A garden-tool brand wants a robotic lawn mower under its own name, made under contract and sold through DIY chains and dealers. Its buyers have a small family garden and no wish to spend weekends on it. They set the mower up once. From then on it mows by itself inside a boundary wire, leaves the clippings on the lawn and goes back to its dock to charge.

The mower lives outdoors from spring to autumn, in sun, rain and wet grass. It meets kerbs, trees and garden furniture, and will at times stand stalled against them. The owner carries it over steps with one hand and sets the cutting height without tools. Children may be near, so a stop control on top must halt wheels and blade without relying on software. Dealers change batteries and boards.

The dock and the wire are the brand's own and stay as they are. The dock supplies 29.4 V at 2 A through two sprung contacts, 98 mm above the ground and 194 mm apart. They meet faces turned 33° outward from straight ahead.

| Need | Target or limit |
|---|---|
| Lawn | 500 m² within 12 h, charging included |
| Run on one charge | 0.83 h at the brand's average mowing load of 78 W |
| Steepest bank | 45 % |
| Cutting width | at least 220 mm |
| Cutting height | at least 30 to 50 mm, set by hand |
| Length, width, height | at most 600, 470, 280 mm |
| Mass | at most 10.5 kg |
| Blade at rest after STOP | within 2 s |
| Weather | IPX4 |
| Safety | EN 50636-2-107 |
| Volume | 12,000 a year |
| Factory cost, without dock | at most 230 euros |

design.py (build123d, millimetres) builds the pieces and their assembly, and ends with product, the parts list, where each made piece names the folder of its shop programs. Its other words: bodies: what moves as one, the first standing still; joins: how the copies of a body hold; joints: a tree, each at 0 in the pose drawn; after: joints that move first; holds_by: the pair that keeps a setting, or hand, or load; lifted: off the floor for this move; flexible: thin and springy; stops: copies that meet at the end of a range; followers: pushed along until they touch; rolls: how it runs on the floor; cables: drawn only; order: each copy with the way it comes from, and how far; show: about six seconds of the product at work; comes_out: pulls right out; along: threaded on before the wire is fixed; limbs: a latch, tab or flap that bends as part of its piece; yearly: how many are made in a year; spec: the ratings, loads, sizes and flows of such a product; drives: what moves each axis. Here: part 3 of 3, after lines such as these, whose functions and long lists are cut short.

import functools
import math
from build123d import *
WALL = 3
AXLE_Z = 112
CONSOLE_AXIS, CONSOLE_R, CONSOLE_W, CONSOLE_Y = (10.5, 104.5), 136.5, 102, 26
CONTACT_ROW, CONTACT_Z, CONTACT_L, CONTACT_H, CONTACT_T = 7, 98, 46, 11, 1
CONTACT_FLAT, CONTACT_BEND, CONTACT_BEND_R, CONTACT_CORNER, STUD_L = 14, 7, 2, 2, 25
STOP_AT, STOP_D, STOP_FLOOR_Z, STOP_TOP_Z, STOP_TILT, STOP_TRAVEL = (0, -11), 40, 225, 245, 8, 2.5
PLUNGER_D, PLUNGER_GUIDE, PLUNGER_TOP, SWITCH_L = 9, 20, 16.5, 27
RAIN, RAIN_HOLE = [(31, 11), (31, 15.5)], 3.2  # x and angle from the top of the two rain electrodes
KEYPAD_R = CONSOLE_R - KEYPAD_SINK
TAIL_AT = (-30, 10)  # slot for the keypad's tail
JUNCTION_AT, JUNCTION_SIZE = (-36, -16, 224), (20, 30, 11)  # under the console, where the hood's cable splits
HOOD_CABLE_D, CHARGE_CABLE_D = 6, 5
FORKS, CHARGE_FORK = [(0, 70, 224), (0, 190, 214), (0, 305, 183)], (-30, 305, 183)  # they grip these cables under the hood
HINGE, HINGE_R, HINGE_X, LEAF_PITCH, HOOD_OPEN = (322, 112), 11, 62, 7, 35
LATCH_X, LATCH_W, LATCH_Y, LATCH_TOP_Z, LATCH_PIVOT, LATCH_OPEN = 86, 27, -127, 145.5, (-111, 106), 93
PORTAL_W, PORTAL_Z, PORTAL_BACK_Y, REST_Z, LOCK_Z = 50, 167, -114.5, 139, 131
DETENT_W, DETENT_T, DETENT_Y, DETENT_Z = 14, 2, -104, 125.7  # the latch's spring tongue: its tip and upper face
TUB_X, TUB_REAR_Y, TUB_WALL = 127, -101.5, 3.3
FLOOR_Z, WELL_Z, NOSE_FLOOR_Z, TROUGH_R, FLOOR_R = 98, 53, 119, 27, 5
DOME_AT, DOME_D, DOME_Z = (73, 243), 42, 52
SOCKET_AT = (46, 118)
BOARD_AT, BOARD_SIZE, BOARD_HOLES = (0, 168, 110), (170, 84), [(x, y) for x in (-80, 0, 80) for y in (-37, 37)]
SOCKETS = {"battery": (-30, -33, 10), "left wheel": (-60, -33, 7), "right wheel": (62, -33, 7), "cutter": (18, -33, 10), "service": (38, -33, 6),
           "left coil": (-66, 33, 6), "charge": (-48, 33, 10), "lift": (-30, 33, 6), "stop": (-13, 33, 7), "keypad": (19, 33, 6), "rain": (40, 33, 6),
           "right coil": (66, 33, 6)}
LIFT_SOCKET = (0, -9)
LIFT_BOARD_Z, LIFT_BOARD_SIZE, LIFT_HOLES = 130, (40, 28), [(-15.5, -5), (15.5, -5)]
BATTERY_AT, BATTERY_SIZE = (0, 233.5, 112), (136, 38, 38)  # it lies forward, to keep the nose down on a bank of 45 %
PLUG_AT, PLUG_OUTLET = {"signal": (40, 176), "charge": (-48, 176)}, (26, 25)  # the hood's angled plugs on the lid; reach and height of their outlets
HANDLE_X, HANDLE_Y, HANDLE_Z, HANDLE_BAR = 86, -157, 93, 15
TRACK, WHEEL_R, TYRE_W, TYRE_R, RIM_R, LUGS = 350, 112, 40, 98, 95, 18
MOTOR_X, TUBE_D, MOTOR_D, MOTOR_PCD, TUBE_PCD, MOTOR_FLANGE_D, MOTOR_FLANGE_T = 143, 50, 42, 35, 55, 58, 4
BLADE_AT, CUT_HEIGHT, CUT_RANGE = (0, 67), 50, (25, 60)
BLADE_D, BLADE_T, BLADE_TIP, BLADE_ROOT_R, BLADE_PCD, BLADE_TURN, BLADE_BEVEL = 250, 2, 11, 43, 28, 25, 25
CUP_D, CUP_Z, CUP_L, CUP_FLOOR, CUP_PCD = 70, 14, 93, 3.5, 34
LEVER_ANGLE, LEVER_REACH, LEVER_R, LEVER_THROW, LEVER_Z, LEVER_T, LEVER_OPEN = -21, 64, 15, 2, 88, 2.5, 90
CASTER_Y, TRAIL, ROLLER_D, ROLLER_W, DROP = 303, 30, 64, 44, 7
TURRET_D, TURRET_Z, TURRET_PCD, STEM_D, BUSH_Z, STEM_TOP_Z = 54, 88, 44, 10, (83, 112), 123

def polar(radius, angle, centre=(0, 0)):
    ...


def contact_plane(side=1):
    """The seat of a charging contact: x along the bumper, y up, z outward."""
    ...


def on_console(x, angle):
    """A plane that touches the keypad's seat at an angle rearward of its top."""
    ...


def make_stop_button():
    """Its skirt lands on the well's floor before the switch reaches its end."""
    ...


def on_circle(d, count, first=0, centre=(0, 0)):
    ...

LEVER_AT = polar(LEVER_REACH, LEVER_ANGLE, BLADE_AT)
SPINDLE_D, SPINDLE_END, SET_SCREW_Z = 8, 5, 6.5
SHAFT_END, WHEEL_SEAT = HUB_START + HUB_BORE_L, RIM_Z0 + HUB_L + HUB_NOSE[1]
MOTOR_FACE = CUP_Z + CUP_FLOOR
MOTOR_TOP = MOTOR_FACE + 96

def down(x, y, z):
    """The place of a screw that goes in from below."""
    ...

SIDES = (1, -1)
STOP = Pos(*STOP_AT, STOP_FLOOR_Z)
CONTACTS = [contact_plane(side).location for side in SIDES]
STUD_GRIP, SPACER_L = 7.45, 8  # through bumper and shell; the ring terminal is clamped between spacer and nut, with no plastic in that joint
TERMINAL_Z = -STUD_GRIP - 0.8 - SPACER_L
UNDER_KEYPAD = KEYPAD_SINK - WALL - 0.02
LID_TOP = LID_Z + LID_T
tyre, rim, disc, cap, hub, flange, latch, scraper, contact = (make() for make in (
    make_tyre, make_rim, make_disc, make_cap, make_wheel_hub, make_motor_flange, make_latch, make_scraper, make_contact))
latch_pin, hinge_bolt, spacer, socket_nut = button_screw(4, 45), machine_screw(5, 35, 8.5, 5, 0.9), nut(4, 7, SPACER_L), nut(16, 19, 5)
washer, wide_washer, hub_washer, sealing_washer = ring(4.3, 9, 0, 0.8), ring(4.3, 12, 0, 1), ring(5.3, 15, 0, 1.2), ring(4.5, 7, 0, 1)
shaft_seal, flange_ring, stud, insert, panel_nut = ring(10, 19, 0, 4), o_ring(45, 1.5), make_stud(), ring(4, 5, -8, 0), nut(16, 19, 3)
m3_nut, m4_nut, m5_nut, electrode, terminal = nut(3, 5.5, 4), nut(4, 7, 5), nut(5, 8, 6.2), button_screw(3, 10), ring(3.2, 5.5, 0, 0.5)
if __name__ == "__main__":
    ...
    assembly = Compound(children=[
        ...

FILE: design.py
        STOP * down(0, 0, -WALL) * panel_nut,  # Switch nut-1
        STOP * make_stop_button(),  # Stop button-1
        *[place * contact for place in CONTACTS],  # Charging contact
        *[place * down(0, 0, CONTACT_T) * stud for place in CONTACTS],  # Contact stud
        *[place * down(0, 0, -STUD_GRIP) * washer for place in CONTACTS],  # Contact washer
        *[place * down(0, 0, TERMINAL_Z + SPACER_L) * spacer for place in CONTACTS],  # Contact spacer
        *[place * down(0, 0, TERMINAL_Z) * washer for place in CONTACTS],  # Ring terminal
        *[place * down(0, 0, TERMINAL_Z - 0.8) * m4_nut for place in CONTACTS],  # Contact nut
    ])


def names(piece, *numbers):
    return [f"{piece}-{n}" for n in numbers]


def made(folder, material, finish, **more):
    return {"folder": folder, "material": material, "finish": finish, **more}


def tapped(d, pitch, spots, start, end, male=False):
    return [{"male": male, "d": d, "pitch": pitch, "from": [*at, start], "to": [*at, end]} for at in spots]


def put(copies, way=(0, 0, 1), travel=30, **more):
    return {"put": copies if isinstance(copies, list) else [copies], "from": list(way), "travel": travel, **more}


def each_side(pieces, n):
    return [f"{piece}-{n}" for piece in pieces]


UP, DOWN, BACK, AHEAD, RIGHT, LEFT = (0, 0, 1), (0, 0, -1), (0, -1, 0), (0, 1, 0), (1, 0, 0), (-1, 0, 0)
GREY, BLACK, SILVER = "#55565a plastic", "#242426 plastic", "#b9bbbb plastic"
GEARMOTOR = "brushed DC gear motor 42 mm, 24 V 15 W, 104:1, 36 rpm, 2.6 N m, with Hall encoder"
CUTTER_MOTOR = "brushed DC motor 60 x 96, 24 V 60 W, 2800 rpm, sealed ball bearings"
STOP_SWITCH = "sealed push switch M16 for a 40 mm mushroom head, break contact 30 V 2 A that opens after 1.5 mm, spring return"
HOOD_POLES = {"Hood": "twelve poles, 30 V 1.5 A", "Charging": "two poles, 60 V 4 A"}
CENTRE = [(0, 0)]
CONTACT_STACK = ["Contact washer", "Contact spacer", "Ring terminal", "Contact nut"]


def wheel_copies(n):
    return (each_side(["Gearmotor shaft", "Wheel bearing inner", "Wheel hub", "Rim", "Tyre", "Wheel disc", "Hub cap", "Wheel washer", "Wheel screw"], n)
            + names("Rim screw", *range(4 * n - 3, 4 * n + 1)) + names("Spoke screw", *range(3 * n - 2, 3 * n + 1)))


def drive_steps(n, out):
    """A gearmotor on its flange goes into the tub's side.

    The bearing is drawn onto the shaft first, by a sleeve on its inner ring and a screw in the shaft's end. The gearbox's spigot then presses
    the outer ring into the flange, whose nose lies on the anvil, so neither force passes through balls or gears.
    """
    inward, four = [-v for v in out], range(4 * n - 3, 4 * n + 1)
    return [{"group": f"drive {n}", "steps": [
        {"group": f"motor {n}", "steps": [put(each_side(["Gearmotor shaft", "Gearmotor"], n)), put(each_side(["Wheel bearing inner", "Wheel bearing outer"], n), out)]},
        put(f"Motor flange-{n}"), put(f"Shaft seal-{n}", inward), put(f"Flange O-ring-{n}", inward), put(f"@motor {n}", inward, 40),
        put(names("Sealing washer", *four), out), put(names("Motor screw", *four), out)]},
        put(f"@drive {n}", out, 130), put(names("Flange screw", *four), out)]


def wheel_steps(n, out):
    inward = [-v for v in out]
    return [{"group": f"wheel {n}", "steps": [
        put(f"Wheel hub-{n}"), put(f"Rim-{n}", out), put(f"Tyre-{n}", out, 45), put(f"Wheel disc-{n}", out),
        put(names("Rim screw", *range(4 * n - 3, 4 * n + 1)) + names("Spoke screw", *range(3 * n - 2, 3 * n + 1)), inward, 40)]},
        put(f"@wheel {n}", out, 50), put(f"Wheel washer-{n}", out), put(f"Wheel screw-{n}", out), put(f"Hub cap-{n}", out)]


def contact_steps(n):
    out = contact_plane(SIDES[n - 1]).z_dir
    return [{"group": f"contact {n}", "steps": [put(f"Charging contact-{n}"), put(f"Contact stud-{n}", out)]},
            put(f"@contact {n}", out), *(put(copy, -out, 18) for copy in each_side(CONTACT_STACK, n))]


def electrode_steps(n):
    out = on_console(*RAIN[n - 1]).z_dir
    return [put(f"Rain electrode-{n}", out, 15), put(f"Electrode terminal-{n}", -out, 10), put(f"Electrode nut-{n}", -out, 10)]


def latch_steps(n):
    return [put(f"Latch-{n}", BACK), put(f"Latch nut-{n}", BACK), put(f"Latch pin-{n}", RIGHT, 46), put(f"Lock screw-{n}", BACK)]


def lead(d, colour, *runs):
    """A cable through runs of (body, point, ...). A point is x, y, z and, where it matters, the cable's direction there."""
    spots = [(body, Vector(point[:3]), point[3:]) for body, *points in runs for point in points]
    through = []
    for k, (body, point, way) in enumerate(spots):
        before, after = point - spots[max(k - 1, 0)][1], spots[min(k + 1, len(spots) - 1)][1] - point
        way = Vector(way) if way else sum((span.normalized() for span in (before, after) if span.length), Vector())
        through.append([body, list(point), list(way.normalized())])
    return {"d": d, "finish": f"{colour} rubber", "through": through}


def shifted(points, x=0, y=0, z=0):
    return [(p[0] + x, p[1] + y, p[2] + z, *p[3:]) for p in points]


def plug(socket, pole=0, arch=(0, 1), bend=15):
    """The last two points of a lead: it comes level in the direction arch and bends down into its plug."""
    x, y, high = SOCKETS[socket]
    x, y, z = x + pole, BOARD_AT[1] + y, BOARD_AT[2] + 1.6 + high
    return [(x - bend * arch[0], y - bend * arch[1], z + bend, *arch, 0), (x, y, z, *DOWN)]


def plug_outlet(name):
    """The end of a cable that comes from the nose into its angled plug."""
    (x, y), (reach, high) = PLUG_AT[name], PLUG_OUTLET
    return x, y + reach, LID_TOP + high, *BACK


def pigtail(d, colour, name, level, socket, pole=0):
    """From a socket in the lid to the board, in a loop of 300 mm that lets the lid be stood beside the tub; level places the lead in its bundle."""
    (x, y), z = PLUG_AT[name], 130 + level
    way = math.copysign(1, x)
    loop = [(x + way * level, y, LID_TOP - 9, *DOWN), (x + way * 12, y, z, way, 0, 0), (way * 86, 140, z, *BACK), (way * 86, 84, z, *BACK), (way * 101, 69, z, way, 0, 0),
            (way * 116, 84, z, *AHEAD), (way * 120, 150, z, *AHEAD), (way * 92, 188, z, -way, 0.3, 0)]
    return lead(d, colour, ("chassis", *loop, *plug(socket, pole, (-way, 0), 12 + level / 2)))


def contact_lead(side, colour):
    """From a ring terminal up the inside of the nose, to where both leads run into the charging cable."""
    terminal, (x, y, z) = contact_plane(side).from_local_coords((0, 4.5, TERMINAL_Z - 0.4)), CHARGE_FORK
    over = [(50, 328, 157, *LEFT), (-8, 329, 164, *LEFT)] if side > 0 else [(-52, 326, 159)]
    return lead(2.4, colour, ("hood", (*terminal, *UP), (side * 84, 322, 138), *over, (x + 1.2 * side, y + 6, z - 2, 0, -1, 0.4)))


def junction_end(way, x, z):
    """A point on the junction's front (1) or rear (-1) face, with the direction out of it."""
    return JUNCTION_AT[0] + x, JUNCTION_AT[1] + way * JUNCTION_SIZE[1] / 2, JUNCTION_AT[2] - z, 0, way, 0


# Supply rails
#   VBAT    25.9 V (21 to 29.4) from the battery through a 10 A fuse; 3 A on average, 9.5 A with all motors at their peak
#   VLOGIC  VBAT through the power switch, which the ON/OFF key closes and the controller holds, and 3.3 ohm against its inrush, or the dock through a diode; 0.1 A. Switched off, the pack gives under 0.05 mA
#   +3V3    step-down converter from VLOGIC, 0.5 A
#   COIL    VLOGIC through a 0.1 A resettable fuse, the stop switch and a transistor that the lift sensor turns off, for the three relays; a latch keeps them dropped after STOP, or after a lift of half a second, until the START key is pressed
#   VDRIVE  VBAT through the stop relay (10 A), read back by the controller; dropped, it shorts the cutter motor through 0.47 ohm, which stops the blade in 1.7 s
#   CHARGE  29.4 V, 2 A from the dock through the two contacts, a diode and a switch, with 1 kohm round the switch to wake a flat pack: two cores of 0.75 mm2 by the charging plug
# Loads and inputs
#   wheel motors, 0.9 A, peak 1.8 A: a DRV8870 bridge each (3.6 A), whose shunt tells the controller of a bump, and a relay (2 A) that shorts the motor whenever it is dropped;
#     their Hall encoders: +3V3 and a timer input; one six-core cable each
#   cutter motor, 3 A, held to 5.7 A by its shunt and sense amplifier (0.5 V/A): MOSFET with freewheel diode, which the lift sensor turns off without the controller; red and black leads of 1 mm2
#   battery: red and black leads of 1 mm2; its thermistor: an analogue input by the yellow lead
#   boundary coils: an amplifier each, by screened cable; lift sensor: +3V3 and an input, by three-core cable; gyroscope and Bluetooth: on the board
#   keypad: eight-way tail; stop switch: two wires; rain electrodes: a wire each; all twelve by the junction, one round cable and the hood's plug
#   service socket: serial port, by four-core cable; the keypad's tail and the plugs on the board are drawn as part of their cables
BATTERY_WAY = [(-BATTERY_SIZE[0] / 2, BATTERY_AT[1] + 2, 137, *LEFT), (-84, 222, 137, *BACK), (-70, 180, 139), (-38, 164, 139)]
CUTTER_TOP = CUT_HEIGHT + MOTOR_TOP
CABLES = [
    *(lead(d, colour, ("chassis", *shifted(BATTERY_WAY[:1], y=-3 * k), *shifted(BATTERY_WAY[1:], 3 * k, 1.5 * k), *plug("battery", 4 * k, (0, -1))))
      for k, d, colour in ((-1, 2.4, "red"), (0, 2.4, "black"), (1, 1.4, "yellow"))),
    *(lead(3.8, "grey", ("chassis", (side * 25, 14.7, AXLE_Z + 8.5, 0, 0.87, 0.5), (side * 35, 35, 130), (side * 58, 70, 131), *plug(f"{hand} wheel", bend=16)))
      for hand, side in (("right", 1), ("left", -1))),
    *(lead(2.4, colour, ("cutter", (12 + k, BLADE_AT[1] - 8, CUTTER_TOP, *UP)),
           ("chassis", (14 + k, 101, 184, *AHEAD), (14 + k, 116, 168, *DOWN), (15 + k, 117, 149), (SOCKETS["cutter"][0] + k, 128, 135), plug("cutter", k)[1]))
      for k, colour in ((-2, "red"), (2, "black"))),
    *(lead(3, "black", ("chassis", (side * (DOME_AT[0] + 5), DOME_AT[1], DOME_Z + 28, *UP), (side * (DOME_AT[0] + 5), DOME_AT[1] - 3, 112), (side * 79, 224, 129.6, -0.1 * side, -1, 0),
                        *plug(f"{hand} coil", 0, (-0.6 * side, -0.8), 12)))
      for hand, side in (("right", 1), ("left", -1))),
    lead(3.6, "grey", ("chassis", (LIFT_SOCKET[0], CASTER_Y + LIFT_SOCKET[1] - 4, LIFT_BOARD_Z + 4, *BACK), (-16, 268, 137), (-45, 259, 138, *LEFT), (-76, 255, 134), (-94, 230, 131, *BACK),
                       (-78, 208, 136), *plug("lift", 0, (1, 0), 17))),
    lead(3.5, "black", ("chassis", (SOCKET_AT[0], TUB_REAR_Y + 10.3, SOCKET_AT[1], *AHEAD), (47, -55, 127), (48, -5, 137.5), (50, 60, 138), *plug("service"))),
    contact_lead(-1, "red"), contact_lead(1, "black"),
    lead(CHARGE_CABLE_D, "black", ("hood", (*shifted([CHARGE_FORK], y=6, z=-2)[0], 0, -1, 0.4), (*shifted([CHARGE_FORK], z=-0.4)[0], 0, -1, 0.25)),
         ("chassis", (-58, 281, 182, -1, -0.1, -0.2), (-102, 252, 172, *BACK), (-74, 226, 174, *RIGHT), plug_outlet("charge"))),
    *(pigtail(2.4, colour, "charge", 1.3 * way - 1, "charge", 2 * way) for way, colour in ((-1, "red"), (1, "black"))),
    lead(0.4, "black", ("hood", (*TAIL_AT, CONSOLE_AXIS[1] + KEYPAD_R, *DOWN), (TAIL_AT[0], TAIL_AT[1] + 6, 229), (TAIL_AT[0] - 2, TAIL_AT[1] + 4, 222, *BACK), junction_end(1, 2, 2)[:3])),
    lead(HOOD_CABLE_D, "grey", ("hood", junction_end(1, -3, 7), (-26, 34, 218), (*FORKS[0], *AHEAD), (*FORKS[1], 0, 1, -0.1), (0, 260, 201), (*shifted(FORKS[2:], z=-0.8)[0], 0, 1, -0.5)),
         ("chassis", (29, 328, 166, *RIGHT), (61, 302, 170), (70, 264, 174, *BACK), plug_outlet("signal"))),
    *(lead(1.6, "red", ("hood", junction_end(-1, 4 + way, 8), (-22, -40, 206 + way, 1, 0, -0.4), (2 * way, STOP_AT[1] - 8, STOP_FLOOR_Z - SWITCH_L + 3, *AHEAD))) for way in SIDES),
    *(lead(1.2, "blue", ("hood", junction_end(-1, -2 + way, 8), (-18, -48 + way, 213, *RIGHT), (26, -44 + way, 215), (41, -30, 222 - way),
                         (*on_console(*at).from_local_coords((2.9, 0, UNDER_KEYPAD - 0.25)), -1, 0, 0.3))) for at, way in zip(RAIN, SIDES)),
    pigtail(3.2, "grey", "signal", -1, "keypad"),
    *(pigtail(1.6, "red", "signal", 2.4 - 0.85 * way, "stop", 1.25 * way) for way in SIDES),
    *(pigtail(1.2, "blue", "signal", -4 - 0.65 * way, "rain", way) for way in SIDES),
    lead(1.6, "black", ("chassis", *shifted([(0, -23, 2.5, 0, -0.3, 1), (0, -16, 14, *AHEAD), (0, -3, 11, 0, 1, -0.4)], SOCKET_AT[0], TUB_REAR_Y, SOCKET_AT[1]))),  # the cap's tether
]

product = {
    "name": "Robotic lawn mower",
    "yearly": 12000,
    "pieces": {
        "Shell": made("shell", "ASA", GREY),
        "Bumper": made("bumper", "ASA", BLACK),
        "Bonnet panel": made("bonnet_panel", "ASA", "#f5b800 plastic"),
        "Stop button": made("stop_button", "ASA", "#d8323c plastic"),
        "Charging contact": made("charging_contact", "stainless steel 304", "stainless steel"),
        "Right hinge bracket": made("right_hinge_bracket", "PA6-GF30", BLACK),
        "Left hinge bracket": made("left_hinge_bracket", "PA6-GF30", BLACK),
        "Latch": made("latch", "PA6-GF30", "#3a3a3d plastic"),
        "Tub": made("tub", "PA6-GF30", "#333336 plastic"),
        "Lid": made("lid", "PA6-GF30", "#333336 plastic"),
        "Handle": made("handle", "PP-GF30", "#333336 plastic"),
        "Guard": made("guard", "PP-GF30", "#333336 plastic"),
        "Right corner": made("right_corner", "PP-GF30", "#3a3a3d plastic"),
        "Left corner": made("left_corner", "PP-GF30", "#3a3a3d plastic"),
        "Scraper": made("scraper", "PA6-GF30", "#3a3a3d plastic"),
        "Main board": made("main_board", "FR4", "green"),
        "Lift board": made("lift_board", "FR4", "green"),
        "Motor flange": made("motor_flange", "aluminium A380", "black paint"),
        "Wheel hub": made("wheel_hub", "sintered stainless steel", "stainless steel"),
        "Rim": made("rim", "PP-GF30", BLACK),
        "Tyre": made("tyre", "rubber EPDM", "#38383a rubber"),
        "Wheel disc": made("wheel_disc", "ASA", SILVER),
        "Hub cap": made("hub_cap", "ASA", SILVER),
        "Collar": made("collar", "PA6-GF30", BLACK),
        "Clamp shoe": made("clamp_shoe", "sintered bronze", "bronze"),
        "Clamp pad": made("clamp_pad", "rubber NBR", "black rubber"),
        "Height lever": made("height_lever", "stainless steel 304", "stainless steel"),
        "Cutter cup": made("cutter_cup", "PA6-GF30", BLACK),
        "Blade hub": made("blade_hub", "aluminium 6061-T6", "aluminium"),
        "Blade": made("blade", "stainless steel 420", "stainless steel"),
        "Caster carrier": made("caster_carrier", "PA6-GF30", "#3a3a3d plastic"),
        "Caster stem": made("caster_stem", "stainless steel 303", "stainless steel"),
        "Caster arm": made("caster_arm", "mild steel S235", "zinc steel"),
        "Stub axle": made("stub_axle", "stainless steel 303", "stainless steel"),
        "Roller": made("roller", "acetal (POM)", BLACK),
        "Gearmotor": {"bought": GEARMOTOR, "material": "steel", "finish": "zinc steel", "grams": 730, "threads": tapped(4, 0.7, on_circle(MOTOR_PCD, 4), 0, -8)},
        "Gearmotor shaft": {"bought": GEARMOTOR, "material": "steel", "finish": "steel", "grams": 30, "threads": tapped(5, 0.8, CENTRE, SHAFT_END, SHAFT_END - 12)},
        "Cutter motor": {"bought": CUTTER_MOTOR, "material": "steel", "finish": "zinc steel", "grams": 700,
                         "threads": tapped(4, 0.7, on_circle(CUP_PCD, 4, 45), MOTOR_FACE, MOTOR_FACE + 8)},
        "Cutter rotor": {"bought": CUTTER_MOTOR, "material": "steel", "finish": "steel", "grams": 380, "threads": tapped(4, 0.7, CENTRE, SPINDLE_END, SPINDLE_END + 10)},
        "Battery": {"bought": "lithium-ion battery pack 7S1P 18650, 25.9 V 3 Ah 10 A, with protection board and thermistor", "finish": "blue plastic", "grams": 430},
        "Battery pad": {"bought": "self-adhesive foam pad 100 x 18 x 6", "material": "foam", "finish": "black rubber", "grams": 1.5},
        "Seal": {"bought": "closed-cell EPDM sponge cord 3 mm", "material": "foam", "finish": "black rubber", "grams": 5},
        "Keypad": {"bought": "membrane keypad, four keys and three lamps, self-adhesive", "material": "PET", "finish": "#1d1d20 plastic", "grams": 15},
        "Stop switch": {"bought": STOP_SWITCH, "material": "PA6", "finish": BLACK, "grams": 11, "threads": tapped(16, 1, CENTRE, 0, -14, True)},
        "Stop plunger": {"bought": STOP_SWITCH, "material": "PA6", "finish": BLACK, "grams": 3},
        "Switch nut": {"bought": "panel nut M16 x 1", "material": "PA6", "finish": BLACK, "grams": 1, "threads": tapped(16, 1, CENTRE, 0, 3)},
        "Socket": {"bought": "sealed round panel socket M14, four poles", "material": "PA6", "finish": BLACK, "grams": 9, "threads": tapped(14, 1, CENTRE, 0, -10, True)},
        "Socket nut": {"bought": "panel nut M14 x 1", "material": "PA6", "finish": BLACK, "grams": 1, "threads": tapped(14, 1, CENTRE, 0, 3)},
        "Socket cap": {"bought": "tethered sealing cap for the panel socket", "material": "TPE", "finish": "#4f74b8 plastic", "grams": 2},
        "Coil": {"bought": "potted ferrite pick-up coil 100 mH", "material": "epoxy", "finish": BLACK, "grams": 35},
        **{f"{name} socket": {"bought": f"sealed panel socket M12 with leads, {poles}", "material": "brass", "finish": "nickel", "grams": 14,
                              "threads": tapped(16, 1.5, CENTRE, 0, -9, True) + tapped(12, 1, CENTRE, 13.5, 3.5, True)} for name, poles in HOOD_POLES.items()},
        **{f"{name} plug": {"bought": f"sealed angled plug M12, moulded on a round cable, {poles}", "material": "PA6", "finish": BLACK, "grams": 18,
                            "threads": tapped(12, 1, CENTRE, 5.5, 13.5)} for name, poles in HOOD_POLES.items()},
        "Junction": {"bought": "potted cable splitter IP67, twelve poles, with a socket for an eight-way flat tail", "material": "PA6", "finish": BLACK, "grams": 10},
        "Contact spacer": {"bought": "hexagon spacer M4 x 8, tapped through", "material": "stainless steel 304", "finish": "stainless steel", "grams": 2, "threads": tapped(4, 0.7, CENTRE, 0, SPACER_L)},
        "Contact stud": {"bought": "self-clinching stud M4 x 25, hardened, for stainless sheet", "material": "stainless steel 420", "finish": "stainless steel", "grams": 2.4,
                         "threads": tapped(4, 0.7, CENTRE, STUD_L, 2 * CONTACT_T, True)},
        "Hood socket nut": {"bought": "lock nut M16 x 1.5", "material": "PA6", "finish": BLACK, "grams": 1, "threads": tapped(16, 1.5, CENTRE, 0, 5)},
        "Vent": {"bought": "self-adhesive PTFE vent membrane 12 mm", "material": "PET", "finish": "white plastic", "grams": 0.1},
        "Shaft seal": {"bought": "radial shaft seal 10 x 19 x 4", "material": "rubber NBR", "finish": "black rubber", "grams": 2},
        **{f"Roller bearing {part}": {"bought": "sealed ball bearing 608-2RS, 8 x 22 x 7", "material": "steel", "finish": "steel", "grams": grams}
           for part, grams in (("inner", 3), ("outer", 9))},
        "Axle clip": {"bought": "circlip DIN 471 8 x 0.8", "material": "stainless spring steel 301", "finish": "stainless steel", "grams": 0.2, "flexible": True},
        "Caster bush": {"bought": "flanged plain bush 10 x 12 x 10", "material": "acetal (POM)", "finish": "#8a8a80 plastic", "grams": 0.7},
        "Ring terminal": {"bought": "crimp ring terminal M4", "material": "copper", "finish": "tin", "grams": 0.35},
        "Electrode terminal": {"bought": "crimp ring terminal M3", "material": "copper", "finish": "tin", "grams": 0.07},
        "Sealing washer": {"bought": "bonded sealing washer M4, 4.5 x 7 x 1", "material": "stainless steel 304", "finish": "stainless steel", "grams": 0.15},
        "Wheel washer": {"bought": "large washer ISO 7093 M5", "material": "stainless steel 304", "finish": "stainless steel", "grams": 1.5},
        "Lever washer": {"bought": "large washer ISO 7093 M4", "material": "stainless steel 304", "finish": "stainless steel", "grams": 0.8},
        "Latch pin": {"bought": "ISO7380 M4x45", "finish": "blackened steel"},  # a hexagon socket, whose slim key passes the right cheeks' holes
        **{name: {"bought": standard} for standard, group in {
            "BEARING 6800": ["Wheel bearing inner", "Wheel bearing outer"], "ORING 45x1.5": ["Flange O-ring"], "ORING 69.5x2.5": ["Cup O-ring"],
            "ORING 78x2": ["Collar O-ring"], "ORING 46x2": ["Motor O-ring"], "MAGNET 6x1.5": ["Magnet"], "INSERT M4x8": ["Lock insert"]}.items() for name in group},
        # The motor, wheel, blade, centre, set and caster screws go in with thread locker, which is not listed as a join
        **{name: {"bought": standard, "material": "stainless steel 304", "finish": "stainless steel"} for standard, group in {
            "TAPPING 2.9x9.5": ["Board screw"], "TAPPING 2.9x19": ["Junction screw"], "TAPPING 3.5x13": ["Lid screw"], "TAPPING 3.5x16": ["Flange screw", "Carrier screw", "Lever screw"],
            "TAPPING 4.2x13": ["Corner screw", "Scraper screw", "Collar screw"], "TAPPING 4.2x19": ["Guard screw", "Bracket screw"],
            "TAPPING 4.2x32": ["Rim screw"], "TAPPING 4.2x25": ["Spoke screw"], "ISO7380 M4x10": ["Motor screw", "Lock screw"],
            "ISO7380 M4x8": ["Blade screw"], "ISO7380 M5x16": ["Wheel screw"], "ISO7380 M6x12": ["Caster screw"],
            "ISO4762 M5x35": ["Hinge bolt"], "ISO4026 M4x16": ["Set screw"], "ISO10511 M4": ["Latch nut", "Contact nut"],
            "ISO7040 M5": ["Hinge nut"], "ISO7089 M4": ["Bracket washer", "Contact washer"],
            "ISO10642 M4x12": ["Centre screw"], "ISO7380 M3x10": ["Rain electrode"], "ISO10511 M3": ["Electrode nut"], "DIN6799 7": ["Stem clip"]}.items() for name in group},
    },
    "bodies": {
        "chassis": ["Tub-1"],
        "right wheel": wheel_copies(1),
        "left wheel": wheel_copies(2),
        "cutter": ["Cutter cup-1", "Motor O-ring-1", "Cutter motor-1", *names("Motor screw", 9, 10, 11, 12)],
        "blade": ["Cutter rotor-1", "Blade hub-1", "Set screw-1", "Centre screw-1", "Blade-1", *names("Blade screw", 1, 2, 3, 4)],
        "lever": ["Height lever-1"],
        "caster": ["Caster stem-1", "Stem clip-1", "Magnet-1", "Caster arm-1", "Stub axle-1", "Axle clip-1", *names("Caster screw", 1, 2), *names("Roller bearing inner", 1, 2)],
        "roller": ["Roller-1", *names("Roller bearing outer", 1, 2)],
        "hood": ["Shell-1", "Bumper-1", "Bonnet panel-1", "Keypad-1", "Stop switch-1", "Switch nut-1", "Junction-1", "Junction screw-1", "Right hinge bracket-1", "Left hinge bracket-1",
                 *(copy for n in (1, 2) for copy in each_side(["Rain electrode", "Electrode terminal", "Electrode nut", "Charging contact", "Contact stud", *CONTACT_STACK,
                                                               "Bracket washer", "Bracket screw", "Hinge bolt", "Hinge nut"], n))],
        "button": ["Stop plunger-1", "Stop button-1"],
        "right latch": ["Latch-1"],
        "left latch": ["Latch-2"],
        "right lock": ["Lock screw-1"],
        "left lock": ["Lock screw-2"],
    },
    "joins": [
        ["Bumper-1", "Shell-1", "glue"], ["Bonnet panel-1", "Shell-1", "glue"], ["Keypad-1", "Shell-1", "glue"], ["Vent-1", "Lid-1", "glue"],
        ["Battery pad-1", "Battery-1", "glue"], ["Stop button-1", "Stop plunger-1", "glue"], ["Socket cap-1", "Socket-1", "press"],
        ["Clamp pad-1", "Clamp shoe-1", "glue"], ["Magnet-1", "Caster stem-1", "glue"],
        *([f"{a}-{n}", b.format(n), how] for n in (1, 2) for a, b, how in (
            ("Coil", "Tub-1", "glue"), ("Rim", "Wheel hub-{}", "overmould"), ("Hub cap", "Wheel disc-{}", "snap"), ("Shaft seal", "Motor flange-{}", "press"), ("Wheel bearing outer", "Motor flange-{}", "press"),
            ("Caster bush", "Caster carrier-1", "press"), ("Roller bearing outer", "Roller-1", "press"),
            ("Lock insert", "Tub-1", "press"),  # knurled and melted in
            ("Contact stud", "Charging contact-{}", "press"),  # clinched flush
            ("Wheel bearing inner", "Gearmotor shaft-{}", "press"))),  # a push fit with retaining compound
    ],
    "joints": [
        {"name": "right wheel", "type": "hinge", "on": "chassis", "moves": "right wheel", "at": [TRACK / 2, 0, AXLE_Z], "axis": LEFT},
        {"name": "left wheel", "type": "hinge", "on": "chassis", "moves": "left wheel", "at": [-TRACK / 2, 0, AXLE_Z], "axis": LEFT},
        {"name": "lever", "type": "hinge", "on": "chassis", "moves": "lever", "at": [*LEVER_AT, LEVER_Z], "axis": UP, "range": [0, LEVER_OPEN],
         "holds_by": ["Clamp shoe-1", "Height lever-1"]},
        {"name": "height", "type": "slide", "on": "chassis", "moves": "cutter", "at": [*BLADE_AT, FLOOR_Z], "axis": UP,
         "range": [z - CUT_HEIGHT for z in CUT_RANGE], "after": {"lever": LEVER_OPEN}, "holds_by": ["Clamp pad-1", "Cutter cup-1"]},
        {"name": "blade", "type": "hinge", "on": "cutter", "moves": "blade", "at": [*BLADE_AT, CUT_HEIGHT], "axis": DOWN},  # its drag tightens the centre screw
        {"name": "caster", "type": "turn-slide", "on": "chassis", "moves": "caster", "at": [0, CASTER_Y, BUSH_Z[0]], "axis": UP,
         "range": {"slide": [-DROP, 0]}, "holds_by": "load", "lifted": True},
        {"name": "roller", "type": "hinge", "on": "caster", "moves": "roller", "at": [0, CASTER_Y - TRAIL, ROLLER_D / 2], "axis": LEFT},
        *({"name": f"{hand} lock", "type": "screw", "on": "chassis", "moves": f"{hand} lock", "at": [side * LATCH_X, LATCH_Y, LOCK_Z], "axis": BACK,
           "pitch": 0.7, "range": [0, 5400], "comes_out": True} for hand, side in (("right", 1), ("left", -1))),
        *({"name": f"{hand} latch", "type": "hinge", "on": "chassis", "moves": f"{hand} latch", "at": [side * LATCH_X, *LATCH_PIVOT], "axis": RIGHT,
           "range": [0, LATCH_OPEN], "after": {f"{hand} lock": 5400}, "holds_by": [f"Lock screw-{n}", f"Latch-{n}"]} for hand, side, n in (("right", 1, 1), ("left", -1, 2))),
        {"name": "hood", "type": "hinge", "on": "chassis", "moves": "hood", "at": [0, *HINGE], "axis": LEFT, "range": [0, HOOD_OPEN], "holds_by": "hand",
         "after": {"right lock": 5400, "left lock": 5400, "right latch": LATCH_OPEN, "left latch": LATCH_OPEN}},
        {"name": "stop", "type": "slide", "on": "hood", "moves": "button", "at": [*STOP_AT, STOP_FLOOR_Z], "axis": DOWN, "range": [0, STOP_TRAVEL],
         "holds_by": ["Stop switch-1", "Stop plunger-1"]},
    ],
    "limbs": [{"name": f"{hand} detent", "of": f"Latch-{n}", "box": [[-DETENT_W / 2 - 1, LATCH_Y + 6.5, DETENT_Z - DETENT_T - 1], [DETENT_W / 2 + 1, DETENT_Y + 1, DETENT_Z + 1]],
               "at": [side * LATCH_X, LATCH_Y + 6.5, DETENT_Z - DETENT_T / 2], "axis": LEFT, "range": [0, 3]} for hand, side, n in (("right", 1, 1), ("left", -1, 2))],
    "followers": [{"joint": f"{hand} detent", "between": [f"{hand} detent", "Tub-1"], "toward": -1} for hand in ("right", "left")],
    "stops": [
        {"joint": "height", "at": CUT_RANGE[0] - CUT_HEIGHT, "between": ["Cutter cup-1", "Tub-1"]},
        {"joint": "height", "at": CUT_RANGE[1] - CUT_HEIGHT, "between": ["Cutter cup-1", "Lid-1"]},
        *({"joint": "lever", "at": at, "between": ["Height lever-1", "Tub-1"]} for at in (0, LEVER_OPEN)),
        *({"joint": f"{hand} latch", "at": LATCH_OPEN, "between": [f"Latch-{n}", "Handle-1"]} for hand, n in (("right", 1), ("left", 2))),
        {"joint": "stop", "at": STOP_TRAVEL, "between": ["Stop button-1", "Shell-1"]},
        {"joint": "hood", "at": 0, "between": ["Shell-1", "Tub-1"]},
        {"joint": "hood", "at": HOOD_OPEN, "between": ["Right hinge bracket-1", "Tub-1"]},
    ],
    "drives": [  # none has a holding brake: the relays' break contacts short each motor, after STOP and with the power off
        *({"joint": f"{hand} wheel", "by": each_side(["Gearmotor", "Gearmotor shaft"], n), "rated": 2.6, "peak": 5, "speed": 213, "brake": False}
          for hand, n in (("right", 1), ("left", 2))),
        {"joint": "blade", "by": ["Cutter motor-1", "Cutter rotor-1"], "rated": 0.2, "peak": 0.4, "speed": 16800, "brake": False},
    ],
    "rolls": {"along": AHEAD, "wheels": [["right wheel", "Tyre-1"], ["left wheel", "Tyre-2"], ["roller", "Roller-1"]]},
    "cables": CABLES,
    "order": [
        put("Tub-1"),
        put(names("Lock insert", 1, 2), BACK), put("Socket-1", BACK), put("Socket nut-1", AHEAD, 15), put("Socket cap-1", BACK),
        put(names("Coil", 1, 2), UP, 100),
        *drive_steps(1, RIGHT), *drive_steps(2, LEFT),
        {"group": "collar", "steps": [put("Collar-1"), put(["Cup O-ring-1", "Collar O-ring-1"]),
                                      {"group": "shoe", "steps": [put("Clamp shoe-1"), put("Clamp pad-1", (*polar(-1, LEVER_ANGLE), 0))]}, put("@shoe", (*polar(1, LEVER_ANGLE), 0))]},
        put("@collar", DOWN, 60), put(names("Collar screw", 1, 2, 3, 4), DOWN),
        {"group": "cutter", "steps": [put("Cutter cup-1"), put("Motor O-ring-1", UP, 100), put(["Cutter motor-1", "Cutter rotor-1"], UP, 115), put(names("Motor screw", 9, 10, 11, 12), DOWN),
                                      put("Blade hub-1", DOWN), put("Centre screw-1", DOWN), put("Set screw-1", (*polar(1, BLADE_TURN), 0))]},
        put("@cutter", UP, 130), put("Height lever-1", DOWN), put("Lever washer-1", DOWN), put("Lever screw-1", DOWN),
        {"group": "swivel", "steps": [put("Caster carrier-1"), put("Caster bush-1", DOWN), put("Caster bush-2"), put("Caster stem-1", DOWN, 50),
                                      put("Stem clip-1", LEFT), put("Magnet-1")]},
        put("@swivel", DOWN, 50), put(names("Carrier screw", 1, 2, 3), DOWN),
        {"group": "fork", "steps": [put("Stub axle-1"), put("Caster arm-1", RIGHT), put("Caster screw-2", RIGHT)]},  # a collet holds the bare axle while its screw is tightened
        put("@fork", DOWN), put("Caster screw-1", DOWN),
        {"group": "roller", "steps": [put("Roller-1"), put(each_side(["Roller bearing inner", "Roller bearing outer"], 1), LEFT),
                                      put(each_side(["Roller bearing inner", "Roller bearing outer"], 2), RIGHT)]},
        {"put": ["@roller"], "path": [[-42.5, 0, 0], [0, 3, -5], [-17, 0, 0], [0, 0, -60]]}, put("Axle clip-1", LEFT, 15),  # the roller passes under the left dome
        put(["Main board-1", "Lift board-1"], UP, 60), put(names("Board screw", *range(1, 9))),
        put("Battery-1", UP, 80), put("Battery pad-1"),
        put("Seal-1"),
        {"group": "lid", "steps": [put("Lid-1"), put(["Hood socket-1", "Charging socket-1", "Vent-1"]), put(names("Hood socket nut", 1, 2), DOWN)]},
        put("@lid", UP, 60), put(names("Lid screw", *range(1, 14))),
        put(["Hood plug-1", "Charging plug-1"]),  # they hang on the hood's cables and are mated under the open hood
        {"group": "right corner", "steps": [put("Right corner-1"), put("Scraper-1", RIGHT, 50), put("Scraper screw-1", DOWN)]},
        {"group": "left corner", "steps": [put("Left corner-1"), put("Scraper-2", LEFT, 50), put("Scraper screw-2", DOWN)]},
        put("@right corner", DOWN, 40), put("@left corner", DOWN, 40), put(names("Corner screw", 1, 2, 3, 4), DOWN),
        put("Handle-1", DOWN, 50), put("Guard-1", DOWN), put(names("Guard screw", 1, 2, 3, 4), DOWN),
        put(["Right hinge bracket-1", "Left hinge bracket-1"], AHEAD), put("Hinge bolt-1", RIGHT, 40), put("Hinge bolt-2", LEFT, 40),
        put("Hinge nut-1", LEFT, 12), put("Hinge nut-2", RIGHT, 12),
        {"group": "hood", "steps": [
            put("Shell-1"), put("Bumper-1", AHEAD, 290), put("Bonnet panel-1", (0, 1, 1)), put("Keypad-1", (0, -1, 1)), *electrode_steps(1), *electrode_steps(2),
            put(["Stop switch-1", "Stop plunger-1"], UP, 40), put("Switch nut-1", DOWN), put("Stop button-1"), put("Junction-1", DOWN), put("Junction screw-1", DOWN),
            *contact_steps(1), *contact_steps(2)]},
        put("@hood", UP, 230), put(names("Bracket washer", 1, 2), DOWN), put(names("Bracket screw", 1, 2), DOWN),
        *latch_steps(2), *latch_steps(1),  # the left pin is driven through the right cheeks' empty holes, and both before the wheels go on
        *wheel_steps(1, RIGHT), *wheel_steps(2, LEFT),
        put("Blade-1", DOWN), put(names("Blade screw", 1, 2, 3, 4), DOWN),
    ],
    "show": [
        {"move": {"lever": LEVER_OPEN}, "seconds": 0.5}, {"move": {"height": -20}, "seconds": 0.8}, {"move": {"lever": 0}, "seconds": 0.5},
        {"move": {"roll": 600, "blade": 3600}, "seconds": 2, "steady": True},
        {"move": {"caster.turn": 180, "blade": 4680}, "seconds": 0.6, "steady": True},
        {"move": {"roll": 200, "blade": 7200}, "seconds": 1.4, "steady": True},
        {"move": {"stop": STOP_TRAVEL}, "seconds": 0.3},
    ],
    "spec": {"size": [420, 537, 252], "grams": 9500, "volts": 25.9, "watts": 78, "run_hours": 0.99,
             "loads": [{"on": "Handle-1", "newtons": 95, "way": UP, "at": [0, HANDLE_Y + 5, HANDLE_Z]},  # carried by its handle
                       *({"joint": f"{hand} wheel", "newton_metres": 5} for hand in ("right", "left"))]},  # stalled against a kerb
}
